I visited a builder of small welding cells. They sell complete cells to metal fabricators and want a six-axis arc welding arm to stand on the plinths they already make. The control cabinet is separate. With two similar builders, volume is about 1,200 a year.

**Work**
- It carries a 5 kg torch package, with its centre of mass up to 100 mm ahead of the tool flange and 80 mm off its axis.
- Reach from the turning axis to the wrist's tilt axis is 1.44 m.
- An 18 kg wire feeder rides near the elbow, and 19 kg of other gear rides on the turning part.
- The three main axes reach 120°/s and the three wrist axes 280°/s. The arm turns through at least 300° about the vertical.
- The wire stays within 0.5 mm of the taught seam.
- The last 300 mm before the flange is at most 120 mm wide, to get inside frames.

**Fitting in**
- The plinth top is 720 × 500 mm. It has three M16 threads: one 245 mm ahead of the turning axis and two 190 mm behind it, 370 mm apart.
- Mass is at most 260 kg, for their hoist.
- The tool flange follows ISO 9409-1-40-4-M6.
- Twelve signals and air at 8 bar must reach the forearm.

**Living with it**
- It works two shifts among spatter and grinding dust.
- Positions must survive a power cut, and a fitter must be able to free each axis by hand at the arm.
- A damaged wrist must be exchangeable in the cell without dismantling the rest.

**Money and works**
The arm alone has to leave our factory at €9,000 or less. We are a foundry and machine shop that cuts its own gears, but we can't grind tooth flanks or generate bevel gears.

## Design

**What a torch at 1.44 m asks**

A 600 mm lower arm starts 150 mm ahead of the turning axis. The wrist lies 720 mm along the upper arm and 120 mm above the elbow. With the lower arm 70° forward, reach is 150 + 600 sin 70° + √(720² + 120²) = 1,444 mm.

That pose also loads the shoulder most. I estimate the upper arm at 37 kg. With torch and feeder, 590 N hangs 564 mm ahead of the shoulder, which is 333 N m. The lower arm adds about 50 N m.

**Keeping the third drive off the elbow**

The direct layout puts the axis 3 motor and gears at the elbow. The motor weighs 4.8 kg and its output wheel almost 9 kg, so axis 2 would carry at least 13 × 9.81 × 0.564 = 72 N m more. The feeder also wants that space.

Instead, a 165 mm crank on the shoulder axis moves the upper arm's tail through a parallel rod. The motor stays on the turning housing and sets the upper arm's tilt against that housing. The price is a limited angle between the arms, from −70° to +65°. At 70° the crank's lever shrinks to 56 mm, and the peak 1,100 N m becomes 19.5 kN in the rod. Double-row roller bearings carry both rod ends.

**Springs instead of larger motors**

Axis 2 would hold about 380 N m still, against 450 N m rated, which leaves little for moving. Two tension springs run from pins 165 mm above the shoulder to the elbow. At 70° lean each is stretched from 430 to 598 mm. At 4.2 N/mm that gives 700 N, so the pair returns 2 × 700 × 0.165 = 231 N m. The motor then holds about 150 N m, and at most about 170 near 50° of lean, so all three main axes can use the same type of 1.25 kW motor.

Axis 3 has room. Even if the tube and wrist, about 21 kg, hung wholly at the tilt axis, they would need 150 N m. Torch and feeder add about 65. Axis 1 lifts nothing and only has to accelerate the arm.

**Gears we can cut, with play we can set**

Bought low-play reducers would be simpler, but three per arm work against €9,000. We hob two spur stages, 15 × 8.25 = 123.75. A 4 N m motor then gives 4 × 123.75 × 0.93 = 460 N m. At peak torque the output teeth carry 1,100 / 0.099 = 11.1 kN. On module 2, 32 mm wide, that is roughly 560 MPa at the root, so the gears are case-hardened 16MnCr5. Their flanks go out for grinding.

Play is the real problem. A centre distance only 0.05 mm too long opens the flanks by 0.036 mm, or 0.53 mm at the wrist. So each pinion shaft runs in two eccentric bushes, pressed in at the angle that leaves 0.01 mm. The motor slides into its own mesh. Before the wheels' runout is added, both meshes together leave about 0.17 mm at the wrist for axis 1, and less for axes 2 and 3.

**Turning on the base**

One crossed roller bearing, 120 × 180 × 25, takes weight and tilting moment. Two spaced bearings would make the base taller. The axis 1 gear is fixed to the base, and its pinion walks round it. A plain stop would cost some of the turn, so a swinging arm under the housing meets two pins on the base and lands on one of two lugs. This frees 340°.

**A wrist without motors**

Each wrist motor is 60 mm square and 154 mm long, so two side by side would fill the 120 mm with no room for a housing. All three sit behind the elbow, where they also balance the tube a little. Axis 4 turns the tube through spur gears at 43.9. Axes 5 and 6 use toothed belts, two concentric shafts, spur gears and bevels at 55.7. The bevels are bought.

The torch's centre can lie √(185² + 80²) = 202 mm from the tilt axis. It then needs 50 N × 202 mm = 10 N m on axes 4 and 5, against 25 and 20 N m rated. Axis 6 needs 50 × 80 mm = 4 N m against 8. The controller limits the three wrist axes to peaks of 45, 30 and 12 N m, because their motors could give more.

**What is cast, cut and bought**

At 1,200 a year, sand patterns pay and large dies don't. Base, turning housing, gear pan, lower arm, crank, rod and wrist castings are ductile iron, and the gearbox covers are cast iron. The elbow housing is aluminium because axis 2 lifts it. Castings get drafted walls and machining stock on their seats. The small connection boxes are gravity die-cast, since three motor boxes per arm make 3,600 a year. Lids and brackets are laser-cut, with no press tools. Pins and the arm tube are turned; the two long wrist shafts are ground from drawn tube and bright bar.

We buy motors with brake and resolver, bearings, seals, belts, pulleys, bevels, buffers and connectors.

**Cables through the turning axis**

Cables plug into a sloping plate at the rear of the base. They lie in a loop under the deck, so that 0.75 m of cable takes the twist, and rise through a sleeve in the middle of axis 1. The wrist and user harnesses pass a bracket that keeps them off the crank, then go up inside the lower arm. A battery-backed board behind the plate counts resolver turns, and six buttons release the brakes one by one.

**Putting together and taking apart**

1. Close the axis 1 gears in the turning housing on the bench, and set the unit on the base.
2. Lower the arm and crank between the shoulder gearboxes. Bolt on the output wheels from outside, close the covers, and slide the motors into mesh.
3. Hang the bench-built upper arm on its two stubs.
4. Hook on the springs with the lower arm upright, where each pulls only about 160 N, then pin the rod.
5. Lay the harness, fill the oil and set the zero marks.

The wrist comes off with four M5 screws. The inner shaft ends in a fork that unplugs, and the spur gears slide apart.

**Check against the brief**

- Volume, 1,200 a year: the processes are chosen for it.
- Reach: met, 1,444 mm.
- 5 kg torch at the stated offsets: met on static torque.
- 18 kg feeder: met, on M8 pads at both sides of the elbow housing. Four threads share 177 N, and the torques above include it.
- 19 kg on the turning part: met. The drive can turn it, and three M8 pads on the housing's roof, behind the right gearbox, hold it. The lower arm reaches 55 mm to that side and the crank 54 mm, so gear that starts 65 mm right of the middle clears both. It can reach 220 mm behind the turning axis and 430 mm above the plinth before the upper arm's motors come near. In front it must leave room for motor 3's two cables, which pass between gearbox and pads, up to 75 mm behind the turning axis.
- Main axes: 120°/s is met for each axis alone. When axes 2 and 3 add up, motor 3 limits their sum to 145°/s.
- Wrist axes: 280°/s is met for each axis alone. When axes 5 and 6 add up, motor 6 would need 5,200 rpm and has 3,000, so their sum is limited to about 300°/s while axis 4 turns as well.
- Turn: met, 340°.
- 0.5 mm at the seam: missed on paper, and to be tested. I estimate 0.1° of play on axis 5 and 0.5° on axis 6. The latter is 0.7 mm at 80 mm off the axis, unless the torch's weight holds the flanks to one side. Before release the bevel drives of axes 5 and 6 must be fitted with less play; how little has to be worked out from all six axes together, runout included, and the bevels may cost more. The model doesn't yet have this change.
- Wrist width: met, about 98 mm.
- Plinth: met, 630 × 450 mm without cable plugs, on the three given threads.
- Mass: met, 225 kg nominal. My sum of the links is 233 kg, also inside 260.
- Tool flange, 12 signals and 8 bar air: met, with four M6 on a 40 mm pitch circle, and a 12-pin socket and an 8 bar coupling on the upper arm.
- Two shifts, spatter and dust: to be tested. Gears run in oil or grease behind lip seals. The life of gear teeth, bearings, springs and twisting cables isn't worked out yet, and must be before release.
- Positions kept: by the battery, but for how long isn't shown. The turn counters draw 2 mA; the battery's capacity must be set by the longest power cut, which we still have to ask the builders.
- Each axis freed by hand: met while the cabinet or a hand-held supply gives the brakes 24 V. Axes 2 and 3 can sink once freed, and the torch can swing down on a freed wrist axis, so arm and torch must be slung or propped first; the manual and a label by the buttons have to say so.
- Wrist exchange: met.
- €9,000: not costed, so still open; the full parts list has to be priced before release. Our own spur gears, one main motor size, springs and laser-cut sheet serve it.

Two more weak spots remain. An axis 2 buffer has to be changed after a full-speed crash. The heavy places in the lower arm and elbow castings need an X-ray on the first pieces.

design.py (build123d, millimetres) builds the pieces and their assembly, and ends with product, the parts list, where each made piece names the folder of its shop programs. Its other words: bodies: what moves as one, the first standing still; joins: how the copies of a body hold; joints: a tree, each at 0 in the pose drawn; stops: copies that meet at the end of a range; loops: pins that close a linkage; couples: gears, screws, belts and cables; followers: pushed along until they touch; springs: their two ends; cables: drawn only; order: each copy with the way it comes from, and how far; show: about six seconds of the product at work; stands: false if it is held, hung or bolted down; mounted: what a wall, door or bench holds; pushed: stays until it is moved on; yearly: how many are made in a year; spec: the ratings, loads, sizes and flows of such a product; drives: what moves each axis; tools: tool points with their payload. Part 1 of 4:

FILE: design.py
"""Six-axis arc welding arm with a parallel rod: 5 kg, 1.44 m reach. The front is -x."""
import math
from collections import defaultdict
from contextlib import contextmanager
from functools import cache

from build123d import *


def polar(r, angle, about=(0, 0)):
    return about[0] + r * math.cos(math.radians(angle)), about[1] + r * math.sin(math.radians(angle))


def ring(r, count, first=0):
    return [polar(r, first + 360 * k / count) for k in range(count)]


# ---- Axes
SHOULDER_X, SHOULDER_Z = -150, 475
LOWER_ARM, CRANK = 600, 165
TUBE_Z, WRIST_X, FLANGE_X = 120, -720, -85
LEAN, PITCH = 8, 27

# ---- Shop sizes
DRAFT = math.tan(math.radians(1.5))
STOCK = 2.5  # on cast faces that are machined
REAM = 0.15  # what a reamer takes off the drilled hole
LEAD = 0.5  # lead-in chamfer of seats and shaft ends
TIGHT, K5, J5, PLAY = 0.02, 0.01, 0.005, 0.04  # on the shaft: press fits, bearing journals, those of small bearings, located fits
R6 = 0.025  # off the seat of a drawn cup in light metal
NIP, SHIM = 0.2, 0.2  # left between two pieces that clamp a bearing ring; DIN 988 shims, chosen at assembly
GASKET_T, GASKET_GAP, FOAM_T, FOAM_GAP = 1, 0.8, 3, 2  # as cut and as squeezed
MARK_D = 2.5  # two drill marks face each other across every axis when it stands at its calibration angle
PITCHES = {3: 0.5, 4: 0.7, 5: 0.8, 6: 1, 8: 1.25, 10: 1.5, 12: 1.75}  # ISO 261
CLEAR = {3: 3.4, 4: 4.5, 5: 5.5, 6: 6.6, 8: 9, 10: 11}  # ISO 273
HEADS = {3: 5.5, 4: 7, 5: 8.5, 6: 10, 8: 13, 10: 16}  # ISO 4762
KEYS = {3: 2.5, 4: 3, 5: 4, 6: 5, 8: 6, 10: 8}

# ---- Bearings and seals: bore, outside, width
BEARINGS = {"RB12025": (120, 180, 25), "6818": (90, 115, 13), "6817": (85, 110, 13), "30208": (40, 80, 19.75), "30204": (20, 47, 15.25),
            "NJ202": (15, 35, 11), "NNF5004": (20, 42, 30), "6707": (35, 44, 5), "6804": (20, 32, 7), "6802": (15, 24, 5), "6902": (15, 28, 7), "6002": (15, 32, 9),
            "6800": (10, 19, 5), "608": (8, 22, 7), "689": (9, 17, 5), "696": (6, 15, 5)}
SEATS = {code: d - (K5 if d > 33 else J5) for code, (_, d, _) in BEARINGS.items()}  # N7; K6 for the small ones
NJ_RACE, NJ_RIB, NJ_ROLLER = 19.3, 21.6, 5.5  # NJ202 E: raceway and rib of the inner ring, length of the rollers
NEEDLES = {"HK0908": (9, 13, 8), "HK1010": (10, 14, 10), "HK1212": (12, 18, 12)}
NEEDLE_ROWS = {"HK0908": (1.5, 16), "HK1010": (1.5, 18), "HK1212": (2, 17)}  # diameter and number of the needles
SEALS = {"Turning seal": (135, 160, 12), "Sleeve seal": (50, 62, 7), "Shoulder seal": (90, 110, 8), "Tube seal": (95, 115, 12),
         "Shaft seal": (15, 24, 5), "Pinion seal": (9, 13, 3), "Tilt seal": (35, 42, 4), "Flange seal": (18, 28, 4)}

# ---- Gears: module, teeth, profile shift
MOTOR_PINION, FIRST_WHEEL = (1, 11, 0.4), (1, 165, -0.4)  # axes 1 to 3: 15 x 8.25 = 123.75
MAIN_PINION, MAIN_WHEEL = (2, 12, 0.4), (2, 99, -0.4)
ROLL_MOTOR_PINION, ROLL_FIRST_WHEEL = (0.6, 12, 0.4), (0.6, 108, -0.4)  # axis 4: 9 x 4.88 = 43.9
ROLL_PINION, ROLL_WHEEL = (1, 17, 0.5), (1, 83, -0.5)
WRIST_PINION, WRIST_WHEEL = (0.8, 14, 0.4), (0.8, 39, -0.4)  # axes 5 and 6: 4 x 2.79 x 5 = 55.7
BEVEL_PINION, BEVEL_WHEEL, BEVEL_FACE = (1, 13, 0.35), (1, 65, -0.35), 8
MITRE, MITRE_FACE = (1.5, 17, 0), 6.5
IDLER_HUB_R, SKIRT_R, SKIRT_LENGTH = 11.8, 13.8, 8  # where the two idler gears fit together
BELT_PITCH, BELT_WIDTH, SMALL_PULLEY, LARGE_PULLEY = 3, 9, 18, 72  # HTD 3M
BACKLASH, BEVEL_BACKLASH = 0.05, 0.015  # of the module, off each gear's teeth; the spur gears are then set closer than their pitch circles
MAIN_PLAY, WRIST_PLAY = 0.01, 0.03
# The shop has no gear grinder: the gears of axes 1 to 3 go out to have their flanks ground after hardening


def centres(a, b, play=WRIST_PLAY):
    return a[0] * (a[1] + b[1]) / 2 - (2 * BACKLASH * a[0] - play) / 2 / math.tan(math.radians(20))


def tip(gear):
    return gear[0] * (gear[1] + 2 + 2 * gear[2])


# ---- Base
BASE_R, BASE_WALL, SOLE_Z, DECK_Z, CROWN_Z = 219, 10, 8, 92, 103
FLOOR_HOLES, FLOOR_HOLE_D, LUG_R, LUG_Z = [(-245, 0), (190, -185), (190, 185)], 18, 22, 33  # M16 floor bolts
FOOTPRINT_Y, GUIDE_SLEEVE_D = 225, 25
BOX_X, BOX_Y, BOX_TOP, BOX_EAVE = (186, 354), 148, (218, 258, 184), 80
SLOPE_LENGTH = math.hypot(BOX_X[1] - 2 - BOX_TOP[1], BOX_TOP[2] - BOX_EAVE)
SLOPE_ANGLE = math.degrees(math.atan2(BOX_TOP[2] - BOX_EAVE, BOX_X[1] - 2 - BOX_TOP[1]))
SLOPE = Plane((BOX_TOP[1], 0, BOX_TOP[2])).rotated((0, SLOPE_ANGLE, 0))  # x runs down the slope
PLATE_T, PLATE_Y, PLATE_LIP, PLATE_SHIFT, PLATE_EAVE = 4, 142, 38, 2, 10
PLATE = SLOPE.offset(FOAM_GAP)
PLATE_SCREWS = [(x, y) for x in (20, 72, 124) for y in (-132, 132)]
STOP_PINS, STOP_D, STOP_SHANK, STOP_SEAT, STOP_TOP = [(-190, -56), (-190, 56)], 20, 30, 97, 170
TOOL_HOLES = [(-198, 0), (75, -175), (75, 175)]  # for the calibration tool
EARTH_AT, CLIP_AT, CLIP_REACH, HARNESS_Z, HARNESS_D = (0, 48), (127, -123), 27, 28, 35
CLIP_Z = HARNESS_Z + HARNESS_D / 2 + 2
NECK_BORE, NECK_FOOT, WEAR_Z, RACE_Z, NECK_TOP = 62, 84, 128, 147, 151
NECK_SEAT = BEARINGS["RB12025"][0] - PLAY
FLOOR_T, FLOOR_SCREWS = 2, [*(polar(BASE_R - 7, a) for a in (75, 115, 155, 205, 245, 285)), *((x, s * y) for x, y in ((160, 160), (255, 141), (344, 138)) for s in (-1, 1)), (347, 0)]
NECK_SCREWS, NECK_DOWEL = ring(47, 8, 22.5), [(47, 0)]
SOCKETS = {"Power socket": (46, 85, 34), "Signal socket": (46, 30, 26)}  # down the slope, across, hole
SOCKET_SCREWS = 17
BOARD_SIZE, BOARD_AT, BOARD_GAP = (80, 110), (66, -62), 12
BOARD_HOLES = [(x, y) for x in (-35, 35) for y in (-50, 50)]
BOARD_PLUGS = {**{axis: (25, -37.5 + 15 * (axis - 1)) for axis in range(1, 7)}, 7: (-16, -47), 8: (6, -47)}  # J1 to J8
AIR_AT, BUTTONS, BUTTON_D = (79, 113), [(79, 5 + 18 * k) for k in range(6)], 12  # a brake release button for each axis
BATTERY_AT, BATTERY_SIZE, BATTERY_SCREWS = (103, 58), (30, 62, 18), [(0, -38), (0, 38)]

# The gearboxes are filled with oil for life and the wrist with grease. Their joint faces, the floor plate and the boxes' undersides take flange sealant and all screws, class 12.9, take threadlocker; neither is listed
# The upper NJ202 of axis 1 stands above the oil and is packed with grease
# ---- Main gear trains, measured outward from the middle of the robot; axis 1 has the same stack, LIFT above the floor
WALL_W, SEAT_W, JOINT_W, COVER_W, PAD_W, CAP_W = 60, 69, 130, 143, 145, 168
HUB_END, WHEEL_W, FIRST_W, UPPER_W, JOURNAL_W = 38, (83, 115), (116, 128), 135, 140
ROOM_W, BOSS_W = 72, SEAT_W + BEARINGS["NJ202"][2]
BUSH_D, ECCENTRIC, RELIEF_D, END_CAP_T = 42, 0.3, 28, 4
LIFT = 112
PINION_AT = polar(centres(MAIN_PINION, MAIN_WHEEL, MAIN_PLAY), -45)
MOTOR_WAY = -52.5
MOTOR_AT = polar(centres(MOTOR_PINION, FIRST_WHEEL, MAIN_PLAY), MOTOR_WAY, PINION_AT)
TURN_WAY, TURN_MOTOR_WAY = 20, -86
TURN_PINION_AT = polar(centres(MAIN_PINION, MAIN_WHEEL, MAIN_PLAY), TURN_WAY)
TURN_MOTOR_AT = polar(centres(MOTOR_PINION, FIRST_WHEEL, MAIN_PLAY), TURN_MOTOR_WAY, TURN_PINION_AT)
GEAR_ASIDE = polar(-1, TURN_WAY)  # how far the fixed gear stands off centre to pass the rib of the pinion shaft's lower inner ring
WHEEL_HOLES, WHEEL_HOLE_D = ring(65, 10), 25  # a pronged ram reaches the outer ring of the output wheel's ball bearing through them
HUB_SCREWS, HUB_SINK, HUB_DOWEL, HUB_PILOT = ring(34, 6, 30), 13.5, [(34, 0)], 30
FIRST_SEAT, KEY_W, KEY_LENGTH, PINION_SHANK = 20, 6, 16, 9  # DIN 6885

# ---- Turning housing
PAN_Z, PAN_TOP, ROOF_Z, FLOOR_Z = 176, 196, 242, PAD_W + LIFT
COLLAR_D, RING_D, RING_T, RING_SCREWS = 210, 218, 16, ring(98, 12, 15)
BODY_PLAN = [(-128, -52, 20), (-84, -104, 20), (*TURN_MOTOR_AT, 68), (*TURN_PINION_AT, 94), (-84, 104, 20), (-128, 52, 20)]
PAN_FOOT = [(-112, -46, 20), (-76, -96, 20), (*TURN_MOTOR_AT, 59), (*TURN_PINION_AT, 85), (-76, 96, 20), (-112, 46, 20)]
SIDE_LUG = [(28, -120, 10), (72, -120, 10), (72, -100, 10), (28, -100, 10)]
PAN_EARS = [polar(98, a, TURN_PINION_AT) for a in (-8, 52)]
PAN_SCREWS = [(-126, -48), (-126, 48), (-76, -106), (-76, 106), (50, -118), (30, 119), (148, -88), *PAN_EARS]
PAN_DOWELS = [(-106, -76), (118, -106)]
TURN_FILLER = (135, 85)
LOAD_PADS, LOAD_PAD_Z = [(74, 76), (112, 108), (168, 70)], 270  # for 19 kg of other gear, beside the lower arm's path
DRAIN = Plane((-6, -120, 211), (1, 0, 0), (0, -1, 0))  # seat of the oil plug in the left wall
STOP_PIVOT, STOP_ARM, STOP_ARM_T, STOP_PAD_Z, STOP_ARM_Z, STOP_SWING = (124, 0), [(0, 0, 14), (73, 0, 8)], 12, 168, 153, 35  # its swing lets axis 1 reach 172 degrees
STOP_WASHER_T, STOP_PLAY = 3, 1  # the arm lies in the middle of its end play
STOP_FLANK = STOP_SWING + math.degrees(math.acos((STOP_ARM[0][2] - STOP_ARM[1][2]) / STOP_ARM[1][0]))
STOP_LUG_R = 16


def on_flank(along, beyond, s):
    """A point beside the stop arm's flank, when it has swung to the side s."""
    return polar(along, s * (STOP_FLANK - 90), polar(STOP_ARM[0][2] + beyond, s * STOP_FLANK, STOP_PIVOT))


STOP_LUGS = [on_flank(50, STOP_LUG_R - 4, s) for s in (-1, 1)]
GEARBOX = [(0, 0, 141), (95, -187, 40), (167, -172, 40), (167, -66, 40)]  # outline about axis 2: back, up, radius
COVER_SCREWS = [*(polar(128, a) for a in (90, 135, 180, 225)), (-30, -131), (95, -210), (186, -186), (194, -101), (172, -42), (127, 32), (86, 90)]
COVER_DOWELS, OIL_PLUGS, PLUG_D = [(62, 112), (62, -196)], [(-82, -37), (32, 92)], 16
CAP_R, CAP_T, CAP_SCREWS = 70, 6, ring(75, 3, 12)
JACK_HOLE, MARK_WAY, MARK_PAD_R, MARK_PAD_W = (40, -184), 115, 146, 100
SPRING_PIN_Z, SPRING_Y, SPRING_FOOT_Y, SPRING_BOSS_W, SPRING_PIN_D, ROLLER_D, ROLLER_LENGTH = 165, 97, 90, 116, 16, 26, 20
SPRING_D, SPRING_WIRE, SPRING_COILS, SPRING_FREE = 50, 6.5, 52, 430
BRACKET_W, BRACKET_T, BRACKET_FOOT, BRACKET_KNEE, BRACKET_EAR, BRACKET_BEND, BRACKET_EYE = 58, 6, 22, 16, 58, 30, 34
SLEEVE_D, SLEEVE_SEAT, SLEEVE_BORE = 50, 53, 44
# Where the cables pass the rubber insert in the sleeve: x, y, diameter
WAYS = {"wrist": (-12, -5, 14), "user": (-8, 10.5, 12), "motor 1": (15, 3.5, 9), "motor 2": (1, -15, 9), "motor 3": (5, 14.5, 9),
        "resolver 1": (13.5, -7, 6), "resolver 2": (3.5, -5, 6), "resolver 3": (4, 4, 6)}
GUIDE_AT, GUIDE_W, GUIDE_T, GUIDE_LEGS, GUIDE_SCREWS = (-42, -54), 32, 4, (30, 106), [(-23, -8), (-23, 8)]  # the harness bracket
GUIDE_TIE_Z, GUIDE_TIE_HOLES, GUIDE_LEAN, GUIDE_LANES = 92, [(0, -8), (0, 8)], 40, {"wrist": -7, "user": -20}  # the harnesses lean forward in the tie, one on the other
GUIDE = Pos(*GUIDE_AT, FLOOR_Z - 2) * Rot(0, 0, -90)
GUIDE_TIE = Plane((-GUIDE_T, 0, GUIDE_TIE_Z), (0, 0, 1), (1, 0, 0)).location * Rot(0, 0, GUIDE_LEAN)  # x runs along the harnesses

# ---- Main motors
MOTOR_LENGTH, MOTOR_D, MOTOR_FLANGE_T, MOTOR_PILOT, MOTOR_BOLT_R = 135, 90, 8, 60, 54
MOTOR_TURN, TURN_MOTOR_TURN = -42, -8  # where the connection boxes point
MOTOR_BOX = [(0, 0, 54), (74, -34, 14), (86, 0, 14), (74, 34, 14)]
MOTOR_BOX_H, BOX_FLOOR, LID_T = 32, 5, 3
MOTOR_BOX_SCREWS, MOTOR_LID_SCREWS = ring(32, 2, 90), [(-32, -35), (-32, 35), (76, -36), (76, 36)]
MOTOR_GLANDS, GLAND_D, PLUG_HOLE = [(70, -15), (70, 15)], 16, 30
MOTOR_SPIGOT, MOTOR_SOCKETS = 6, [(0, -11), (0, 11)]

# ---- Lower arm, crank and rod
FOOT_R, FOOT_Y, FORK_Y, HEAD_R, HEAD_Y, ARM_WALL = 105, 55, 40, 34, 41, 6
ARM_ROWS = [(30, -90, 24, 49), (120, -88, 24, 48), (260, -81, 22, 45), (400, -73, 20, 42), (490, -68, 20, 40)]  # along, front, back, half width
ARM_TIP = (LOWER_ARM, -26, 26, 38)
BUFFER_Z, BUFFER_X, BUFFER_D, BUFFER_H = 415, 24, 20, 15
STOP_LEAN, ARM_LUG_WAY, ARM_LUG_T, ARM_LUG_SIZE, ARM_NOTCH_R = 72, -40, 30, 28, 63  # at this lean, either way, a buffer on the arm's foot meets a lug of the left gearbox
ARM_BUFFER_R, ARM_BUFFER_Y, ARM_BUFFER_D, ARM_BUFFER_H, ARM_PAD_T = 80, 42, 30, 25, 17
CLAMP_Z, CLAMP_X, CLAMP_T, CLAMP_SCREWS, TIE_HOLES = 492, -73, 4, [(0, -26), (0, 26)], [(0, -17), (0, 17)]
CLIP_BOSS_X, HOSE_PADS, HOSE_PAD_R, HOSE_PAD_Y = -62, [(-22, 285), (-22, 425)], 11, 47
DISH_Y = HOSE_PAD_Y - ARM_WALL
DISH = [(10, 30), (4, DISH_Y)]  # radius, y: the core's cone behind each pad
ROD_Y, ROD_PIN_D, ROD_PIN_HEAD, EYE_R, EYE_W = 9, 20, 26, 27, 33
EYE_FACE = BEARINGS["NNF5004"][2] / 2 - 0.5  # the upper eye is faced on one side, so that its bearing stands proud
ROD_LAND_Y, ROD_LAND_R = ROD_Y - BEARINGS["NNF5004"][2] / 2, 12  # on the elbow housing: it backs the inner ring as the rod pin is pressed in
ROD_SHANK_Y, ROD_SECTION = 16, (34, 18)  # the shank passes beside the motor of axis 1
CRANK_RIB, CRANK_PAD = [(0, 8, 38), (124, 16, 11)], [(126, 6, 16), (CRANK, 0, 22)]  # on the web's inner face, below the rod, and on its outer face, beyond the arm's foot
CRANK_FLAT = [(*polar(42, a), 6) for a in (-103, -35)]  # on the hub's inner half: the rod's shank clears it until the buffer is squeezed
ROD_PAD_X, ROD_PAD_FRONT = (553, 596), 29  # it meets the buffer just past the upper end of axis 3
ROD_PIN_SEAT = ROD_PIN_D - 2 * TIGHT  # U7, as the pins carry bearings on the same diameter

# ---- Elbow housing and wrist drives, measured back from axis 3
NOSE_X, BARREL_R, CASE_R, CASE_X, PLATE_R = -180, 62, 88, 31, 83
CHEEK_IN, CHEEK_Y, TAIL_Y, BOSS_Y, STUB_THREAD, ELBOW_MARK_WAY = 43, 64, 58, 70, 30, 250
FEEDER_PADS, PAD_Y, FILLER_X = (-132, -3), 71, -1
FRONT_RACE, REAR_RACE = -166, -22
TUBE_D, TUBE_BORE, TUBE_SEAT, SPIGOT_PLAY, JOINT_X = 96, 75, 76, 0.1, 127
BELT_FLOOR, BELT_CASE_X, PLATE_X, WRIST_MOTOR_LENGTH = 47, 84, 94, 154
BELT_X = {5: 56.5, 6: 70.5}
BELT_SLIDE = 1.5  # each way, for the motors of axes 5 and 6
WINDOW_Y, WINDOW_X, WINDOW_SCREWS = 76, 69, [(-27, 0), (27, 0)]  # over the belts
WRIST_MOTOR_R, WRIST_MOTOR_WAYS, WRIST_BOLT_R, WRIST_PILOT = 50.25, {4: 270, 5: 30, 6: 150}, 35, 30  # centres of a 249 mm belt
ROLL_PIN_X, ROLL_SHAFT_D, ROLL_FIRST_X, ROLL_NEEDLE_X = -3.5, 15, (22.5, 29.5), 36
ROLL_WAY = WRIST_MOTOR_WAYS[4] - math.degrees(math.acos((WRIST_MOTOR_R ** 2 + centres(ROLL_PINION, ROLL_WHEEL) ** 2 - centres(ROLL_MOTOR_PINION, ROLL_FIRST_WHEEL) ** 2)
                                       / (2 * WRIST_MOTOR_R * centres(ROLL_PINION, ROLL_WHEEL))))
ROLL_AT = polar(centres(ROLL_PINION, ROLL_WHEEL), ROLL_WAY)
PLATE_RACES, RACE_WASHER_T = {"696": (0, 0), "6800": ROLL_AT}, 0.8
RACE_SCREWS = [polar(BEARINGS[code][1] / 2 + 3, ROLL_WAY + s * 90, at) for code, at in PLATE_RACES.items() for s in (-1, 1)]  # their washers hold these outer rings in the motor plate
WRIST_MOTORS = {axis: polar(WRIST_MOTOR_R, a) for axis, a in WRIST_MOTOR_WAYS.items()}
CASE_SCREWS, CASE_DOWELS = [polar(74, a) for a in (0, 55, 125, 180, 270, 308)], [polar(74, a) for a in (150, 332)]
REAR_BOX = [(*polar(66, a + side), 17) for a in sorted(WRIST_MOTOR_WAYS.values()) for side in (-16, 16)]
REAR_BOX_H, REAR_LID_T, REAR_LID_SCREWS = 26, 5, [polar(73, a + side) for a in WRIST_MOTOR_WAYS.values() for side in (-17, 17)]
REAR_GLAND, LEAD_R, LEAD_WAY = (0, 20), 50, 49
LEAD_HOLES = [polar(LEAD_R, a + s * LEAD_WAY) for a in WRIST_MOTOR_WAYS.values() for s in (-1, 1)]
USER_BOX_X, USER_BOX, STRAP_Z, STRAP_T = -272, (56, 60, 40), 50, 6
USER_PORTS = {"User socket": -8, "Air coupling": 11}  # side by side
USER_SCREWS, STRAP_SCREWS = [(x, y) for x in (-22, 22) for y in (-24, 24)], [(-166, -12), (-166, 12)]

# ---- Wrist, measured back from axis 5
WRIST_R, WRIST_Y, WRIST_BORE, SLOT_Y, DRUM_R, DRUM_Y, NECK_D, NECK_X = 43, 44, 68, 17, 40, 16.5, 33, -68
DISC_Y, WEB_X, WEB_Y, WEB_Z, CHAMBER_Y = 8.5, 21.5, 10, 11, 25  # webs in the slot shut the bevel pinions in
WRIST_COVER_D, WRIST_BACK, WRIST_SCREWS = 73, JOINT_X + 4, ring(43, 4)
LAY_Y, LAY_X, LAY_D, GREASE_X = centres(WRIST_PINION, WRIST_WHEEL), 35, 12, 64
LAY_BACK, LAY_RELIEF = WRIST_BACK - BEARINGS["608"][2], 19.5  # the rear bearing's shoulder, and the bore in it that the needle cup passes
LAY_WHEEL_LENGTH, LAY_PIN, RETAINER_T, RETAINER_SCREWS = 22, 15, 1.5, [(0, -13), (0, 13)]
VENT_AT, VENT_Y = (56, 7), 46
TILT_SCREWS, TILT_HUB_Y, RING_BACK, COVER_HUB_Y, AXLE_D = ring(13, 6), 29.5, 34.5, 36, 10
TILT_HUB_D, TILT_RACE, HUB_HOLLOW, HUB_PILOT_D, MITRE_BACK, MITRE_HEX = 35, SLOT_Y + SEALS["Tilt seal"][2], 28.6, 16, 24, 10
TILT_COLLAR = TILT_RACE + BEARINGS["6707"][2] + SHIM
OUTER_SHAFT, INNER_SHAFT, FORK_W, SPACER_SET_X, SPACER_STEP_D = (15, 9), 6, 2.5, -34.6, 26
SHAFT_BUSH, OUTER_ENDS = (INNER_SHAFT, 10, 10), (166, BELT_X[5] + 6.5 - WRIST_X)  # bore, outside, length; the ends of the outer shaft
FLANGE_D, FLANGE_RECESS, FLANGE_PCD = 50, 25, 40  # ISO 9409-1-40-4-M6


# ======== Shapes that many pieces share ========
CUTS = []  # the machined features of the pieces, in the order in which they are drawn


def outline(circles, grow=0):
    """The closed line round circles (x, y, radius) that follow each other anticlockwise."""
    if len(circles) == 1:
        return Wire.make_circle(circles[0][2] + grow, Plane((*circles[0][:2], 0)))
    pairs = list(zip(circles, circles[1:] + circles[:1]))
    ways = [math.degrees(math.atan2(b[1] - a[1], b[0] - a[0]) - math.acos(max(-1, min(1, round((a[2] - b[2]) / math.dist(a[:2], b[:2]), 9))))) for a, b in pairs]
    edges = []
    for k, (a, b) in enumerate(pairs):
        turn = (ways[k] - ways[k - 1]) % 360
        arc = [polar(a[2] + grow, ways[k - 1] + turn * f, a) for f in (0, 0.5, 1)]
        edges.append(Edge.make_three_point_arc(*arc))
        if math.dist(arc[2], end := polar(b[2] + grow, ways[k], b)) > 1e-3:
            edges.append(Edge.make_line(arc[2], end))
    return Wire(edges)


def box_plan(x0, x1, y0, y1, r):
    return [(x0 + r, y0 + r, r), (x1 - r, y0 + r, r), (x1 - r, y1 - r, r), (x0 + r, y1 - r, r)]


def grown(circles, by):
    return [(x, y, r + by) for x, y, r in circles]


def flipped(points):
    """The same points or circles seen from the other side."""
    return [(p[0], -p[1], *p[2:]) for p in reversed(points)]


def lofted(plane, sections, ruled=True):
    """A solid through sections (height, circles, grow)."""
    return plane * Solid.make_loft([outline(circles, grow).moved(Pos(0, 0, h)) for h, circles, grow in sections], ruled)


def slab(plane, circles, start, end, edge=0, grow=0, both=False):
    """A cast block on an outline, drafted from start to end, its far edge rounded; both: as far again on the other side of start."""
    small = grow - DRAFT * abs(end - start)
    ends = [2 * start - end, end] if both else [end]
    block = lofted(Plane.XY, sorted([(start, circles, grow), *((h, circles, small) for h in ends)], key=lambda s: s[0]))
    if edge:
        block = block.fillet(edge, [e for e in block.edges() if any(abs(e.center().Z - h) < 1e-4 for h in ends)])
    return plane * block


def spun(plane, points, rounds=()):
    """A solid of revolution about the plane's normal from points (radius, height); rounds: (number of the point, radius)."""
    face = Face(Wire.make_polygon([(r, 0, z) for r, z in points]))
    for k, radius in rounds:
        face = face.fillet_2d(radius, [face.vertices().sort_by_distance((points[k][0], 0, points[k][1]))[0]])
    return plane * Solid.revolve(face, 360, Axis.Z)


def level(z, up=1):
    return Plane((0, 0, z), (1, 0, 0), (0, 0, up))


def side(y, out, z=0):
    """A face across y that looks toward out; its x is the piece's x."""
    return Plane((0, y, z), (1, 0, 0), (0, out, 0))


def across(x, out=1, z=0):
    """A face across x that looks toward out; its x is the piece's y."""
    return Plane((x, 0, z), (0, 1, 0), (out, 0, 0))


def stepped(steps, inside=False, sharp=0):
    """The points (radius, z) of steps (diameter, from, to), with a lead-in on every corner that stands out."""
    way, points = -1 if inside else 1, []
    for k, (d, z0, z1) in enumerate(steps):
        for z, near, along in ((z0, steps[k - 1][0] if k else None, 1), (z1, steps[k + 1][0] if k + 1 < len(steps) else None, -1)):
            rise = LEAD * 2 if near is None else way * (d - near) / 2
            c = min(rise if rise < 1 else LEAD, (z1 - z0) / 2.5) if rise > 0 and d != sharp else 0
            points += [(d / 2 - way * c, z), (d / 2, z + along * c)][::along] if c else [(d / 2, z)]
    return [p for k, p in enumerate(points) if not k or math.dist(p, points[k - 1]) > 1e-6]


def turned(outside, inside=(), sharp=0, ramp=0):
    """Revolves steps (diameter, from, to) about z, less the steps of a through bore; ramp: the length of a 30 degree lead-in for a seal's lip, at the lower end if negative."""
    outer = stepped(outside, sharp=sharp)
    if ramp:
        end = -1 if ramp > 0 else 0
        r, z = outside[end][0] / 2, outer[end][1]
        outer[end], outer[1 if ramp < 0 else -2] = (r - abs(ramp) * math.tan(math.radians(30)), z), (r, z - ramp)
    inner = stepped(inside, True) if inside else [(0, outer[0][1]), (0, outer[-1][1])]
    with BuildSketch(Plane.XZ) as section:
        Polygon(*outer, *inner[::-1], align=None)
    revolve(section.sketch, Axis.Z)
    CUTS.append(dict(kind="turned", outer=outer, inner=inner if inside else [], outside=outside, inside=inside))


def grooved(d, z0, z1, rim):
    add(spun(Plane.XY, [(d / 2, z0), (rim, z0), (rim, z1), (d / 2, z1)]), mode=Mode.SUBTRACT)
    CUTS.append(dict(kind="grooved", d=d, z0=z0, z1=z1))


def sunk(kind, plane, points, profile, over, **sizes):
    """Cuts a hole with the profile (radius, depth) at each point of a face; over: how far above the face the tool cuts too."""
    tool = spun(Plane.XY, [(0, over), (profile[0][0], over), *((r, -z) for r, z in profile), *([(0, -profile[-1][1])] if profile[-1][0] else [])])
    with Locations(plane), Locations(*points):
        add(tool, mode=Mode.SUBTRACT)
    CUTS.append(dict(kind=kind, plane=plane, points=list(points), over=over, **sizes))


def drilled(plane, points, d, depth, over=1):
    sunk("drilled", plane, points, [(d / 2, 0), (d / 2, depth), (0, depth + 0.18 * d)], over, d=d, depth=depth)


def tapped(plane, points, d, depth, pitch=None, over=1, through=False):
    """A thread at its major diameter; in a blind hole the core runs on below it."""
    pitch = pitch or PITCHES[d]
    core, deep = d - pitch, depth + (1 if through else 2 * pitch)
    rest = [] if through else [(core / 2, depth), (core / 2, deep), (0, deep + 0.18 * core)]
    sunk("tapped", plane, points, [(d / 2, 0), (d / 2, depth + through), *rest], over, d=d, depth=depth, pitch=pitch, deep=deep, through=through)


def reamed(plane, points, d, depth, over=1):
    """H7 to the depth, with a lead-in."""
    pilot = d - REAM
    sunk("reamed", plane, points, [(d / 2 + 0.3, 0), (d / 2, 0.3), (d / 2, depth), (pilot / 2, depth), (pilot / 2, depth + 1), (0, depth + 1 + 0.18 * pilot)], over, d=d, depth=depth)


def sized(plane, points, d, depth, lead=0):
    """Reams the mouth of a hole that is there already; lead: its lead-in."""
    sunk("sized", plane, points, [(d / 2 + lead, 0), *([(d / 2, lead)] if lead else []), (d / 2, depth)], 1, d=d, depth=depth, lead=lead)


def bored(plane, points, d, depth, fit=True, cored=0, over=1):
    """A flat-bottomed bore; a fit is H7 and has a lead-in. cored: the hole that is there already."""
    sunk("bored", plane, points, [(d / 2 + LEAD * fit, 0), *([(d / 2, LEAD)] if fit else []), (d / 2, depth)], over * (not fit), d=d, depth=depth, fit=fit, cored=cored)


def ramped(plane, d, depth, spigot=False):
    """A 30 degree lead-in at the mouth of a bore about the face's origin, or at the end of a spigot."""
    r, wide = d / 2, depth * math.tan(math.radians(30)) * (-1 if spigot else 1)
    add(spun(plane, [(r + wide, 0), (r - 0.2 * wide, 0), (r - 0.2 * wide, -1.2 * depth)]), mode=Mode.SUBTRACT)
    CUTS.append(dict(kind="ramped", plane=plane, points=[(0, 0)], d=d, depth=depth, spigot=spigot))


def marked(plane, points, over=1):
    drilled(plane, points, MARK_D, 1, over)


def screw_holes(plane, points, size, depth, sink=0, over=1):
    """Clearance holes, counterbored by sink for socket heads."""
    if sink:
        bored(plane, points, HEADS[size] + 2, sink, fit=False, over=over)
    drilled(plane.offset(-sink), points, CLEAR[size], depth - sink + 1)


def faced(plane, circles, over=STOCK + 1, opening=None):
    """Machines what stands above the plane within the outline."""
    face = Face(outline(circles), [outline(opening)] if opening else None)
    extrude(plane * face, over, dir=plane.z_dir, mode=Mode.SUBTRACT)
    CUTS.append(dict(kind="faced", plane=plane, face=face, over=over))


def pocketed(plane, face, depth, tool, fit=False):
    """Mills the face's outline to the depth, with a cutter of diameter tool."""
    extrude(plane * face, depth, dir=-plane.z_dir, mode=Mode.SUBTRACT)
    CUTS.append(dict(kind="pocketed", plane=plane, face=face, depth=depth, tool=tool, fit=fit))


def plan(circles, *islands):
    return Face(outline(circles), [outline([island]) for island in islands])


def keyway(bore, width, z0, z1):
    """DIN 6885 hub keyway toward +x."""
    reach = bore / 2 + 0.46 * width
    add(Solid.make_box(reach, width, z1 - z0, Plane((0, -width / 2, z0))), mode=Mode.SUBTRACT)
    CUTS.append(dict(kind="keyway", w=width, to=reach, z0=z0, z1=z1))


def keyseat(d, width, length, z):
    """DIN 6885 seat toward +x, about z."""
    pocketed(Plane((d / 2, 0, z), (0, 0, 1), (1, 0, 0)), plan([(s * (length - width) / 2, 0, width / 2) for s in (-1, 1)]), 0.6 * width, {6: 5, 3: 2.5}[width], fit=True)


def flat(d, depth, z0, z1):
    """A flat toward +x for a set screw or a D-shaped bore."""
    pocketed(Plane((d / 2, 0, 0), (0, 0, 1), (1, 0, 0)), plan(box_plan(z0, z1, -d, d, 2.5)), depth, 4)


def half_tooth(module, teeth, shift, r):
    """Half the angle of an involute tooth at radius r; 20 degrees."""
    alpha, pitch = math.radians(20), module * teeth / 2
    at = math.acos(min(1, pitch * math.cos(alpha) / r))
    return module * (math.pi / 2 + 2 * shift * math.tan(alpha) - BACKLASH) / 2 / pitch + math.tan(alpha) - alpha - math.tan(at) + at


def hobbed(gear, z0, z1):
    """Cuts the gaps of a spur gear; one tooth points to +x."""
    module, teeth, shift = gear
    root, top = module * (teeth / 2 + shift - 1.25), tip(gear) / 2 + 0.02
    foot = max(root, module * teeth / 2 * math.cos(math.radians(20)))
    arcs = 2 if teeth < 20 else 1  # to a flank
    radii = [root, *(foot + (top - foot) * (k / 2 / arcs) ** arcs for k in range(2 * arcs + 1))]
    flank = [polar(r, math.degrees(half_tooth(*gear, r)) - 180 / teeth) for r in radii]
    other = [(x, -y) for x, y in flank]
    with BuildSketch(level(z0)) as gaps:
        with BuildSketch(mode=Mode.PRIVATE) as gap:
            with BuildLine():
                for k in range(1, 2 * arcs, 2):
                    ThreePointArc(*flank[k:k + 3])
                    ThreePointArc(*other[k:k + 3])
                Polyline(flank[-1], (top + module, 0), other[-1])
                Polyline(*([flank[1], flank[0], other[0], other[1]] if foot > root else [flank[0], other[0]]))
            make_face()
        with PolarLocations(0, teeth, 180 / teeth):
            add(gap.sketch)
    extrude(gaps.sketch, z1 - z0, dir=(0, 0, 1), mode=Mode.SUBTRACT)
    CUTS.append(dict(kind="hobbed", gear=gear, z0=z0, z1=z1))


def bevel_teeth(gear, mate, face, back):
    """A straight bevel gear with its apex at the origin and its body toward +z; back: the rest of its section (radius, z), from the rim inward."""
    module, teeth, shift = gear
    cone = math.atan2(teeth, mate[1])
    far, like = module * teeth / 2 / math.sin(cone), teeth / math.cos(cone)
    small, big = 1 - face / far, module * like / 2
    at = lambda u, v: Vector(far * math.sin(cone) + v * math.cos(cone), u, far * math.cos(cone) - v * math.sin(cone))
    radii = [big + module * (shift + h) for h in (-1.5, -0.6, -0.1, 0.45, 1)]
    half = [(r * math.sin(a := half_tooth(module, like, shift, r) + (BACKLASH - BEVEL_BACKLASH) * module / 2 / r), r * math.cos(a) - big) for r in radii]
    section = [at(u, v) for u, v in half] + [at(-u, v) for u, v in half[::-1]]
    root = at(0, module * (shift - 1.25))
    tooth = Solid.make_loft([Wire.make_polygon([p * f for p in section]) for f in (small, 1)], True)
    rim = [(root.X * f, root.Z * f) for f in (small - 0.01, 1.01)]
    add(spun(Plane.XY, [(back[-1][0], rim[0][1]), *rim, *back]))
    with PolarLocations(0, teeth):
        add(tooth)


# ======== Base ========
def box_sections(grow):
    x0, x1 = BOX_X
    return [(SOLE_Z, box_plan(x0 - 20, x1, -BOX_Y, BOX_Y, 6), grow), (BOX_EAVE, box_plan(x0, x1 - 2, 2 - BOX_Y, BOX_Y - 2, 6), grow),
            (BOX_TOP[2], box_plan(*BOX_TOP[:2], 5 - BOX_Y, BOX_Y - 5, 6), grow)]


DECK_PLAN = [(0, 0, BASE_R), (205, -126, 20), (205, 126, 20)]


@cache
def base_outside():
    with BuildPart() as base:
        add(slab(Plane.XY, DECK_PLAN, SOLE_Z, DECK_Z, edge=7))
        add(spun(Plane.XY, [(0, DECK_Z - 2), (BASE_R - 11, DECK_Z - 2), (BASE_R - 14, DECK_Z + 1), (72, CROWN_Z), (71, WEAR_Z + STOCK), (63.2, WEAR_Z + STOCK + 1), (62.5, NECK_TOP + STOCK), (0, NECK_TOP + STOCK)], [(3, 8)]))
        add(lofted(Plane.XY, box_sections(0)))
        add(slab(Plane.XY, [(0, 40 - FOOTPRINT_Y, 40), (190, -178, 22), (343, -140, 13), (343, 140, 13), (190, 178, 22), (0, FOOTPRINT_Y - 40, 40)], SOLE_Z, SOLE_Z + 13, edge=3))  # foot flange
        for x, y in FLOOR_HOLES:
            add(slab(Plane.XY, [(x, y, LUG_R), (0.8 * x, 0.8 * y, LUG_R + 12)], SOLE_Z, LUG_Z + 1, edge=3))
            add(slab(Plane.XY, [(x, y, LUG_R - 1)], SOLE_Z, -STOCK))
        for x, y in STOP_PINS:
            add(slab(Plane.XY, [(x, y, 15)], DECK_Z - 4, STOP_SEAT + 1))
    return base.part


@cache
def base_room():
    """The hollow under the deck and in the connection box, less the ribs."""
    under, back = DECK_Z - BASE_WALL, BOX_X[1] - BASE_WALL
    with BuildPart() as room:
        add(slab(Plane.XY, DECK_PLAN, SOLE_Z, under, edge=6, grow=-BASE_WALL))
        add(spun(Plane.XY, [(62, under - 2), (BASE_R - 22, under - 2), (BASE_R - 22, under + 1), (66, CROWN_Z - BASE_WALL)]))
        add(slab(Plane.XY, [(0, 0, NECK_BORE / 2 + 2)], under - 4, NECK_TOP + 30))
        add(lofted(Plane.XY, [(SOLE_Z, box_plan(170, back, -136, 136, 8), 0), (BOX_EAVE - 6, box_plan(196, back - 2, -124, 124, 8), 0), (BOX_TOP[2] - BASE_WALL, box_plan(228, 252, -122, 122, 8), 0)]))
        add(slab(Plane.XY, box_plan(BOX_TOP[1] + 4, back - 4, -121, 121, 8), BOX_EAVE - 12, BOX_TOP[2] + 20))  # window behind the connector plate
        add(slab(Plane.XY, DECK_PLAN, SOLE_Z, -25, grow=-BASE_WALL))
        add(slab(Plane.XY, box_plan(170, back, -136, 136, 8), SOLE_Z, -25))
        for angle in (-44, 44, -105, 105, -163.6, 163.6):
            add(slab(Plane.XY, [(*polar(60, angle), 5), (*polar(250, angle), 5)], CROWN_Z, 48, edge=2), mode=Mode.SUBTRACT)
        for x, y in STOP_PINS:
            add(slab(Plane.XY, [(x, y, 19), (1.08 * x, 1.08 * y, 18)], DECK_Z - 3, 58, edge=3), mode=Mode.SUBTRACT)
        add(slab(Plane.XY, [(*CLIP_AT, 11)], CROWN_Z, CLIP_Z - 0.5, edge=2), mode=Mode.SUBTRACT)  # for the harness clip
        for x, y in TOOL_HOLES:
            add(slab(Plane.XY, [(x, y, 10), (1.1 * x, 1.1 * y, 10)], DECK_Z - 3, 73, edge=3), mode=Mode.SUBTRACT)
        for x, y in FLOOR_SCREWS:
            add(slab(Plane.XY, [(x, y, 7.5)], SOLE_Z, 26, edge=3), mode=Mode.SUBTRACT)
    return room.part


def make_base():
    with BuildPart() as base:
        add(base_outside())
        add(base_room(), mode=Mode.SUBTRACT)
        for x, y in FLOOR_HOLES:
            faced(level(0, -1), [(x, y, LUG_R + 2)])
        pocketed(level(SOLE_Z - 1, -1), plan(box_plan(BOX_X[1] + 1, BOX_X[1] + 14.5, -36, 36, 6.2)), 15, 12)  # where the gate is milled off
        bored(level(NECK_FOOT - 1, -1), flipped([*NECK_SCREWS, EARTH_AT]), 17.5, 1, fit=False, over=6)
        tapped(level(NECK_FOOT, -1), flipped([EARTH_AT]), 5, 11)
        bored(level(CLIP_Z - 0.5, -1), flipped([CLIP_AT]), 24, 0.5, fit=False)
        tapped(level(CLIP_Z, -1), flipped([CLIP_AT]), 6, 12)
        tapped(level(SOLE_Z, -1), flipped(FLOOR_SCREWS), 5, 10)
        bored(level(0, -1), flipped(FLOOR_HOLES[1:]), GUIDE_SLEEVE_D, 6)  # for the floor's guide sleeves
        drilled(level(0, -1), flipped(FLOOR_HOLES), FLOOR_HOLE_D, LUG_Z + 3)
        faced(level(NECK_TOP), [(0, 0, 70)])
        pocketed(level(NECK_TOP), plan([(0, 0, 86)], (0, 0, NECK_SEAT / 2)), NECK_TOP - WEAR_Z, 20, fit=True)  # seat of the wear ring and the turning bearing
        ramped(level(NECK_TOP), NECK_SEAT, 1.5, spigot=True)
        drilled(level(NECK_TOP), NECK_SCREWS, CLEAR[10], NECK_TOP - NECK_FOOT + 2)
        reamed(level(NECK_TOP), NECK_DOWEL, 10, 14)
        bored(level(LUG_Z + 1), FLOOR_HOLES, 32, 1, fit=False)
        bored(level(STOP_SEAT + 1), STOP_PINS, 32, 1, fit=False)
        bored(level(STOP_SEAT), STOP_PINS, STOP_D, STOP_SHANK)
        drilled(level(STOP_SEAT - STOP_SHANK), STOP_PINS, 10, 11)  # so that a bent pin can be driven out
        tapped(level(DECK_Z + 2), TOOL_HOLES, 8, 12, over=3)
        marked(level(CROWN_Z - 4), [(0, -RING_D / 2 - 4)], 2)
        tapped(SLOPE, PLATE_SCREWS, 5, 10)
    return base.part


def make_floor_plate():
    """Shuts the hollow of the base."""
    with BuildPart() as plate:
        with BuildSketch():
            add([plan(DECK_PLAN), plan(box_plan(BOX_X[0], BOX_X[1], -BOX_Y, BOX_Y, 6))])
            with Locations(*FLOOR_SCREWS):
                Circle(CLEAR[5] / 2, mode=Mode.SUBTRACT)
        extrude(amount=FLOOR_T)
    return plate.part


def make_stop_pin():
    with BuildPart() as pin:
        turned([(STOP_D + 3 * TIGHT, -STOP_SHANK, STOP_TOP - STOP_SEAT)])
    return pin.part


def make_stop_arm():
    """A stop pin pushes it over against one of two lugs of the gear pan."""
    with BuildPart() as arm:
        lid(STOP_ARM, [(0, 0, 12.4)], STOP_ARM_T)
    return arm.part

def bent_strip(width, thickness, legs, angle):
    """A strip along x on z = 0 from -legs[0], bent at the origin by angle (up if positive) with an inside radius of 1.5 thicknesses."""
    inside = (0, 0) if angle < 0 else (-thickness * math.tan(math.radians(angle / 2)), thickness)
    outside = (thickness * math.tan(math.radians(-angle / 2)), thickness) if angle < 0 else (0, 0)
    under, over = (inside, outside) if angle < 0 else (outside, inside)
    end = polar(legs[1], angle)
    with BuildSketch(Plane.XZ) as strip:
        Polygon((-legs[0], 0), under, end, polar(thickness, angle + 90, end), over, (-legs[0], thickness), align=None)
        for corner, radius in ((inside, 1.5 * thickness), (outside, 2.5 * thickness)):
            fillet(strip.vertices().sort_by_distance((*corner, 0))[0], radius)
    extrude(strip.sketch, width / 2, both=True)


def shifted(points, by):
    return [(x + by[0], y + by[1]) for x, y in points]


def on_plate(points):
    """Points of the base's slope in the connector plate's own x and y."""
    return [(-x - PLATE_SHIFT, -y) for x, y in points]


SOCKET_BOLTS = [p for at in SOCKETS.values() for p in shifted(ring(SOCKET_SCREWS * math.sqrt(2), 4, 45), at)]


def make_connector_plate():
    """x runs up the slope, and the lip lies over the top of the box."""
    with BuildPart() as plate:
        bent_strip(2 * PLATE_Y, PLATE_T, (SLOPE_LENGTH + PLATE_EAVE, PLATE_LIP), -SLOPE_ANGLE)
        for points, d in [(PLATE_SCREWS, CLEAR[5]), (BUTTONS, BUTTON_D + 0.2), *(([at[:2]], at[2]) for at in SOCKETS.values())]:
            with Locations(*on_plate(points)):
                Cylinder(d / 2, 4 * PLATE_T, mode=Mode.SUBTRACT)
        tapped(level(PLATE_T), on_plate(SOCKET_BOLTS + shifted(BATTERY_SCREWS, BATTERY_AT)), 4, PLATE_T, through=True)
        tapped(level(PLATE_T), on_plate(shifted(BOARD_HOLES, BOARD_AT)), 3, PLATE_T, through=True)
        tapped(level(PLATE_T), on_plate([AIR_AT]), 10, PLATE_T, 1, through=True)
    return plate.part


def make_plate_gasket():
    """Closed-cell foam round the window behind the connector plate."""
    with BuildPart() as gasket:
        with BuildSketch():
            add(plan(box_plan(0, 134, 2 - PLATE_Y, PLATE_Y - 2, 4)))
            add(plan(box_plan(6, 122, -122, 122, 6)), mode=Mode.SUBTRACT)
            with Locations(*PLATE_SCREWS):
                Circle(CLEAR[5] / 2, mode=Mode.SUBTRACT)
        extrude(amount=FOAM_T)
    return gasket.part


def make_measuring_board():
    with BuildPart() as board:
        with BuildSketch():
            Rectangle(*BOARD_SIZE)
            with Locations(*BOARD_HOLES):
                Circle(1.6, mode=Mode.SUBTRACT)
        extrude(amount=1.6)
    return board.part


# ======== Axis 1 inside ========
def make_seal_ring():
    """It clamps the turning bearing's outer ring."""
    width = SEALS["Turning seal"][2]
    with BuildPart() as seal_ring:
        turned([(RING_D, 0, RING_T)], [(SEALS["Turning seal"][1], 0, width), (156, width, RING_T)])
        screw_holes(level(0, -1), RING_SCREWS, 6, RING_T, sink=6)
        marked(side(-RING_D / 2, -1, 4), [(0, 0)])
    return seal_ring.part


def make_wear_ring():
    """Hardened and plunge-ground for the turning seal's lip; the bearing's inner ring stands on it."""
    with BuildPart() as wear_ring:
        turned([(SEALS["Turning seal"][0], WEAR_Z, RACE_Z)], [(NECK_SEAT - 3 * TIGHT, WEAR_Z, RACE_Z)], ramp=4)
    return wear_ring.part


def make_fixed_gear():
    """It stops short of the neck, so that its screws clamp the turning bearing's inner ring."""
    foot, top, race = NECK_TOP + NIP, WHEEL_W[1] + LIFT, RACE_Z + BEARINGS["RB12025"][2]
    with BuildPart() as gear:
        turned([(120 + 2 * K5, foot, race), (138, race, WHEEL_W[0] + LIFT), (tip(MAIN_WHEEL), WHEEL_W[0] + LIFT, top)],
               [(66, foot, top - 14), (SLEEVE_D + 4, top - 14, top - 8), (SEALS["Sleeve seal"][1], top - 8, top)], sharp=tip(MAIN_WHEEL))
        tapped(level(foot, -1), NECK_SCREWS, 10, 26)
        reamed(level(foot, -1), NECK_DOWEL, 10, 14)
        hobbed(MAIN_WHEEL, WHEEL_W[0] + LIFT, top)
    return gear.part


def make_cable_sleeve():
    """Hardened and ground for its seal's lip; retaining compound holds and seals it in the housing."""
    with BuildPart() as sleeve:
        turned([(SLEEVE_D, -43, -16), (SLEEVE_SEAT - PLAY, -16, 0), (SLEEVE_SEAT + 6, 0, 5)], [(SLEEVE_BORE - 2, -43, -12), (SLEEVE_BORE, -12, 5)], ramp=-2)
    return sleeve.part


def make_cable_insert():
    """Slit to each hole when it is fitted; it grips the cables and keeps dust out of the base."""
    with BuildPart() as insert:
        with BuildSketch():
            Circle(SLEEVE_BORE / 2 + 0.2)
            for x, y, d in WAYS.values():
                with Locations((x, y)):
                    Circle(d / 2, mode=Mode.SUBTRACT)
        extrude(amount=16)
    return insert.part


@cache
def pan_outside():
    with BuildPart() as pan:
        add(lofted(Plane.XY, [(PAN_Z, PAN_FOOT, 0), (PAN_Z + 13, BODY_PLAN, -0.3), (PAN_TOP + STOCK, BODY_PLAN, 0)]))
        add(slab(Plane.XY, SIDE_LUG, PAN_TOP + STOCK, PAN_Z - 8, edge=3))
        for x, y in PAN_EARS:
            add(slab(Plane.XY, [(x, y, 12)], PAN_TOP + STOCK, PAN_Z + 1, edge=2))
        add(slab(Plane.XY, [(0, 0, COLLAR_D / 2)], PAN_Z + 2, RACE_Z + NIP - STOCK))
        add(slab(Plane.XY, [(*TURN_PINION_AT, 29)], PAN_Z + 2, PAN_Z - 6, edge=3))
        add(slab(Plane.XY, [(*STOP_PIVOT, 24), *((*p, STOP_LUG_R + 3) for p in STOP_LUGS)], PAN_Z + 2, STOP_PAD_Z, edge=2))
        for x, y in STOP_LUGS:
            add(slab(Plane.XY, [(x, y, STOP_LUG_R)], STOP_PAD_Z + 1, STOP_ARM_Z - 1, edge=2))
    return pan.part


@cache
def pan_room():
    """The passage for the fixed gear's hub, a recess under its teeth, and a sump."""
    with BuildPart() as room:
        add(spun(Plane.XY, [(0, RACE_Z - 30), (78.5, RACE_Z - 30), (80.5, PAN_TOP + STOCK), (79.5, PAN_TOP + 30), (0, PAN_TOP + 30)]))
        add(slab(Plane.XY, [(0, 0, 105.5)], PAN_TOP + STOCK, PAN_TOP - 4, edge=2, both=True))
        add(slab(Plane.XY, [(-9, 0, 93), (-22, 0, 82)], PAN_TOP + STOCK, PAN_TOP - 10, edge=2, both=True))
    return room.part


def bush_at(pinion):
    """The middle of a pinion shaft's eccentric bushes lies to one side of the line of centres; gives it, and their turn."""
    turn = math.degrees(math.atan2(pinion[1], pinion[0])) + 90
    return polar(-ECCENTRIC, turn, pinion), turn


def pinion_seat(plane, at, depth, flip=False, wall=0):
    """The seat of an eccentric bush, relieved under its bearing's inner ring; flip: the face is seen from the other side; wall: the relief runs through it, for an anvil and an end cap."""
    centre = flipped([bush_at(at)[0]]) if flip else [bush_at(at)[0]]
    bored(plane, centre, BUSH_D, depth)
    bored(plane.offset(-depth), centre, RELIEF_D, wall + 1 if wall else 2, fit=wall > 0, over=0)


def make_eccentric_bush():
    """The mesh is measured, and both bushes of a pinion shaft are pressed in, with retaining compound, their marks at the angle that leaves MAIN_PLAY."""
    _, d, width = BEARINGS["NJ202"]
    with BuildPart() as bush:
        turned([(BUSH_D + 1.5 * TIGHT, 0, width)], [(d - 2, 0, width)])
        bored(level(width), [(ECCENTRIC, 0)], SEATS["NJ202"], width + 0.5, cored=d - 3)
        drilled(level(width), [(-19.1, 0)], 1.5, 1)
    return bush.part


def make_gear_pan():
    with BuildPart() as pan:
        add(pan_outside())
        add(pan_room(), mode=Mode.SUBTRACT)
        faced(level(PAN_TOP), [(25, 0, 200)])
        pinion_seat(level(PAN_TOP), TURN_PINION_AT, PAN_TOP - SEAT_W - LIFT)
        reamed(level(PAN_TOP), PAN_DOWELS, 8, 10)
        collar = level(RACE_Z + NIP, -1)
        faced(collar, [(0, 0, COLLAR_D / 2 + 2)])
        bored(collar, [(0, 0)], SEATS["RB12025"], BEARINGS["RB12025"][2] - NIP, cored=156)
        tapped(collar, RING_SCREWS, 6, 14)
        screw_holes(level(PAN_Z, -1), flipped(PAN_SCREWS), 8, PAN_TOP - PAN_Z, sink=9, over=9)
        bored(level(STOP_PAD_Z, -1), [STOP_PIVOT], 26, 1, fit=False)
        tapped(level(STOP_PAD_Z + 1, -1), [STOP_PIVOT], 10, 18.5)
        for s in (-1, 1):  # the lugs' flats
            pocketed(level(STOP_ARM_Z - 1, -1), plan(flipped([(*on_flank(along, -8, s), 8) for along in (36, 64)])), STOP_ARM_T + 3, 12)
    return pan.part


# ======== Turning housing and shoulder gearboxes ========
SHOULDER = Pos(SHOULDER_X, 0, SHOULDER_Z)


def gearbox_face(w, out):
    return Plane(SHOULDER * side(out * w, out).location)


def handed(points, out):
    """Points (back, up) as they lie on a gearbox face that looks toward out."""
    return points if out < 0 else flipped(points)


@cache
def housing_outside():
    top = JOINT_W + STOCK
    with BuildPart() as housing:
        add(slab(Plane.XY, BODY_PLAN, PAN_TOP - STOCK, FLOOR_Z - 2, edge=6))
        add(slab(Plane.XY, SIDE_LUG, PAN_TOP - STOCK, ROOF_Z - 6, edge=5))
        for x, y in PAN_EARS:
            add(slab(Plane.XY, [(x, y, 12)], PAN_TOP - STOCK, PAN_TOP + 28, edge=4))
        for at, r, z in ((TURN_MOTOR_AT, 61, FLOOR_Z + STOCK), ((0, 0), 33, FLOOR_Z + STOCK), (TURN_PINION_AT, 29, FLOOR_Z + 10), *((p, 12, LOAD_PAD_Z + STOCK) for p in LOAD_PADS)):
            add(slab(Plane.XY, [(*at, r)], ROOF_Z, z, edge=2))
        for out in (-1, 1):
            face = gearbox_face(0, out)
            bowl = [(WALL_W, -33), (68, -23), (82, -12), (100, -4), (118, -0.8), (top, 0)]
            add(lofted(face, [(w, handed(GEARBOX, out), grow) for w, grow in bowl], ruled=False))
            cheek = lambda front, corner, back: handed([(front, -WALL_W - 9, 8), (corner, -110, 8), (back, -110, 8), (back, -WALL_W - 9, 8)], out)
            add(lofted(Plane.XY, [(ROOF_Z - 8, cheek(-118, -86, -20), 0), (FLOOR_Z + 25, cheek(-142, -102, -20), 0), (392, cheek(-208, -190, -60), 0)]))
            add(slab(face, handed([(0, SPRING_PIN_Z, 17), (-18, 126, 10), (18, 126, 10)], out), top, SPRING_BOSS_W, edge=2))
            add(slab(face, handed([(*polar(118, MARK_WAY), 20), (*polar(MARK_PAD_R, MARK_WAY), 8)], out), 88, MARK_PAD_W, edge=3, both=True))  # pad of the calibration mark
        lug = box_plan(ARM_BUFFER_R - ARM_LUG_SIZE / 2, ARM_BUFFER_R + ARM_LUG_SIZE / 2, -ARM_LUG_T / 2, ARM_LUG_T / 2, 4)
        add(slab(Plane(gearbox_face(0, -1).location * Rot(0, 0, ARM_LUG_WAY)), lug, WALL_W + 1, ARM_BUFFER_Y - ARM_LUG_SIZE / 2, edge=3))  # stop of axis 2
    return housing.part


@cache
def gearbox_room(out):
    face = gearbox_face(0, out)
    with BuildPart() as room:
        add(lofted(face, [(w, handed(GEARBOX, out), grow) for w, grow in ((ROOM_W, -38), (84, -28), (102, -23), (JOINT_W + STOCK + 1, -21))]))
        for x, y, r, w in handed([(0, 0, 68, BOSS_W + 1.5), (*PINION_AT, 29, BOSS_W + 1.5)], out):
            add(slab(face, [(x, y, r)], ROOM_W - 1, w, edge=2), mode=Mode.SUBTRACT)
        for x, y in handed(COVER_SCREWS + COVER_DOWELS, out):
            add(slab(face, [(x, y, 12)], ROOM_W - 1, JOINT_W + STOCK + 2), mode=Mode.SUBTRACT)
        add(slab(face, [(0, 0, 52.5)], WHEEL_W[0], WALL_W - 1))
    return room.part


@cache
def turning_room():
    with BuildPart() as room:
        add(slab(Plane.XY, [(0, 0, 106), (*TURN_MOTOR_AT, 34), (*TURN_PINION_AT, 86.5)], PAN_TOP - STOCK - 1, ROOF_Z, edge=3))
        add(slab(Plane.XY, [(-102, 0, 32), (-50, 0, 66)], PAN_TOP - STOCK - 1, ROOF_Z - 0.5, edge=3))
    return room.part


def motor_seat(plane, at, turn, wall):
    """The motor slides half a millimetre each way, into mesh; the threads end short of the oil."""
    bored(plane, [at], MOTOR_PILOT + 1, wall + 1)
    tapped(plane, [polar(MOTOR_BOLT_R, turn + 45 + 90 * k, at) for k in range(4)], 8, 9.5)


def make_turning_housing():
    with BuildPart() as housing:
        add(housing_outside())
        add([turning_room(), gearbox_room(-1), gearbox_room(1)], mode=Mode.SUBTRACT)
        under = level(PAN_TOP, -1)
        faced(under, [(25, 0, 200)])
        bored(level(ROOF_Z, -1), flipped([TURN_PINION_AT]), 48, 1, fit=False)
        pinion_seat(level(ROOF_Z + 1, -1), TURN_PINION_AT, UPPER_W + BEARINGS["NJ202"][2] + LIFT - ROOF_Z - 1, flip=True)
        tapped(under, flipped(PAN_SCREWS), 8, 17)
        reamed(under, flipped(PAN_DOWELS), 8, 12)
        faced(level(FLOOR_Z), [(*TURN_MOTOR_AT, 63)], 11)
        motor_seat(level(FLOOR_Z), TURN_MOTOR_AT, TURN_MOTOR_TURN, FLOOR_Z - ROOF_Z)
        bored(level(FLOOR_Z + STOCK), [(0, 0)], 68, STOCK, fit=False)
        bored(level(FLOOR_Z), [(0, 0)], SLEEVE_SEAT, FLOOR_Z - ROOF_Z + 1)
        bored(level(FLOOR_Z - 2), [TURN_FILLER], 24, 1, fit=False, over=3)
        tapped(level(FLOOR_Z - 3), [TURN_FILLER], PLUG_D, FLOOR_Z - 3 - ROOF_Z, 1.5, through=True)
        tapped(Plane(GUIDE), GUIDE_SCREWS, 5, 7.5)  # these end short of the oil
        bored(level(LOAD_PAD_Z + STOCK), LOAD_PADS, 28, STOCK, fit=False)
        tapped(level(LOAD_PAD_Z), LOAD_PADS, 8, 16)  # and so do these
        bored(DRAIN.offset(2), [(0, 0)], 24, 2, fit=False)
        tapped(DRAIN, [(0, 0)], PLUG_D, 16, 1.5, through=True)
        for out in (-1, 1):
            joint, floor = gearbox_face(JOINT_W, out), gearbox_face(BOSS_W, out)
            faced(joint, handed([*grown(GEARBOX, 3), (8, 100, 88)], out), opening=handed(grown(GEARBOX, -36), out))
            for at, d in (((0, 0), 138), (PINION_AT, 60)):
                bored(floor.offset(1.5), handed([at], out), d, 1.5, fit=False, cored=100 * (d > 100))
            bored(floor, [(0, 0)], SEATS["6818"], BOSS_W - SEAT_W, cored=102)
            bored(gearbox_face(SEAT_W, out), [(0, 0)], SEALS["Shoulder seal"][1], SEAT_W - WALL_W + 1, cored=102)
            pinion_seat(floor, handed([PINION_AT], out)[0], BOSS_W - SEAT_W, wall=SEAT_W - WALL_W)
            tapped(joint, handed(COVER_SCREWS, out), 8, 16)
            reamed(joint, handed(COVER_DOWELS, out), 8, 11)
            reamed(joint, handed([(0, SPRING_PIN_Z)], out), SPRING_PIN_D, JOINT_W - SPRING_BOSS_W + 1)
            marked(gearbox_face(MARK_PAD_W, out), handed([polar(MARK_PAD_R + 1, MARK_WAY)], out))
    return housing.part


@cache
def cover_outside(out):
    """z is the distance from the middle of the robot."""
    shape = lambda circles: handed(circles, out)
    foot = JOINT_W - STOCK
    with BuildPart() as cover:
        add(lofted(Plane.XY, [(foot, shape(GEARBOX), 0), (COVER_W - 6, shape(GEARBOX), -0.3), (COVER_W - 1.5, shape(GEARBOX), -2.5), (COVER_W, shape(GEARBOX), -6)]))
        add(spun(Plane.XY, [(0, COVER_W - 2), (CAP_R + 22, COVER_W - 2), (CAP_R + 4, COVER_W + 3), (CAP_R + 1, CAP_W + STOCK), (0, CAP_W + STOCK)], [(2, 6)]))
        for x, y in shape(CAP_SCREWS):
            add(slab(Plane.XY, [(x, y, 9), (0.8 * x, 0.8 * y, 13)], COVER_W - 1, CAP_W + STOCK))
        add(slab(Plane.XY, shape([(*PINION_AT, 29)]), COVER_W - 1, CAP_W - 1, edge=4))
        add(slab(Plane.XY, shape([(30, -138, 31), (42, -104, 24), (4, -108, 10)]), COVER_W - 1, COVER_W + 15, edge=6))  # oil pocket under the first wheel
        add(slab(Plane.XY, shape([(*polar(51, MOTOR_TURN + 45 + 90 * k, MOTOR_AT), 13) for k in range(4)]), COVER_W - 1, PAD_W + STOCK))
        for x, y in shape(OIL_PLUGS):
            add(slab(Plane.XY, [(x, y, 15)], COVER_W - 1, COVER_W + 4))
    return cover.part
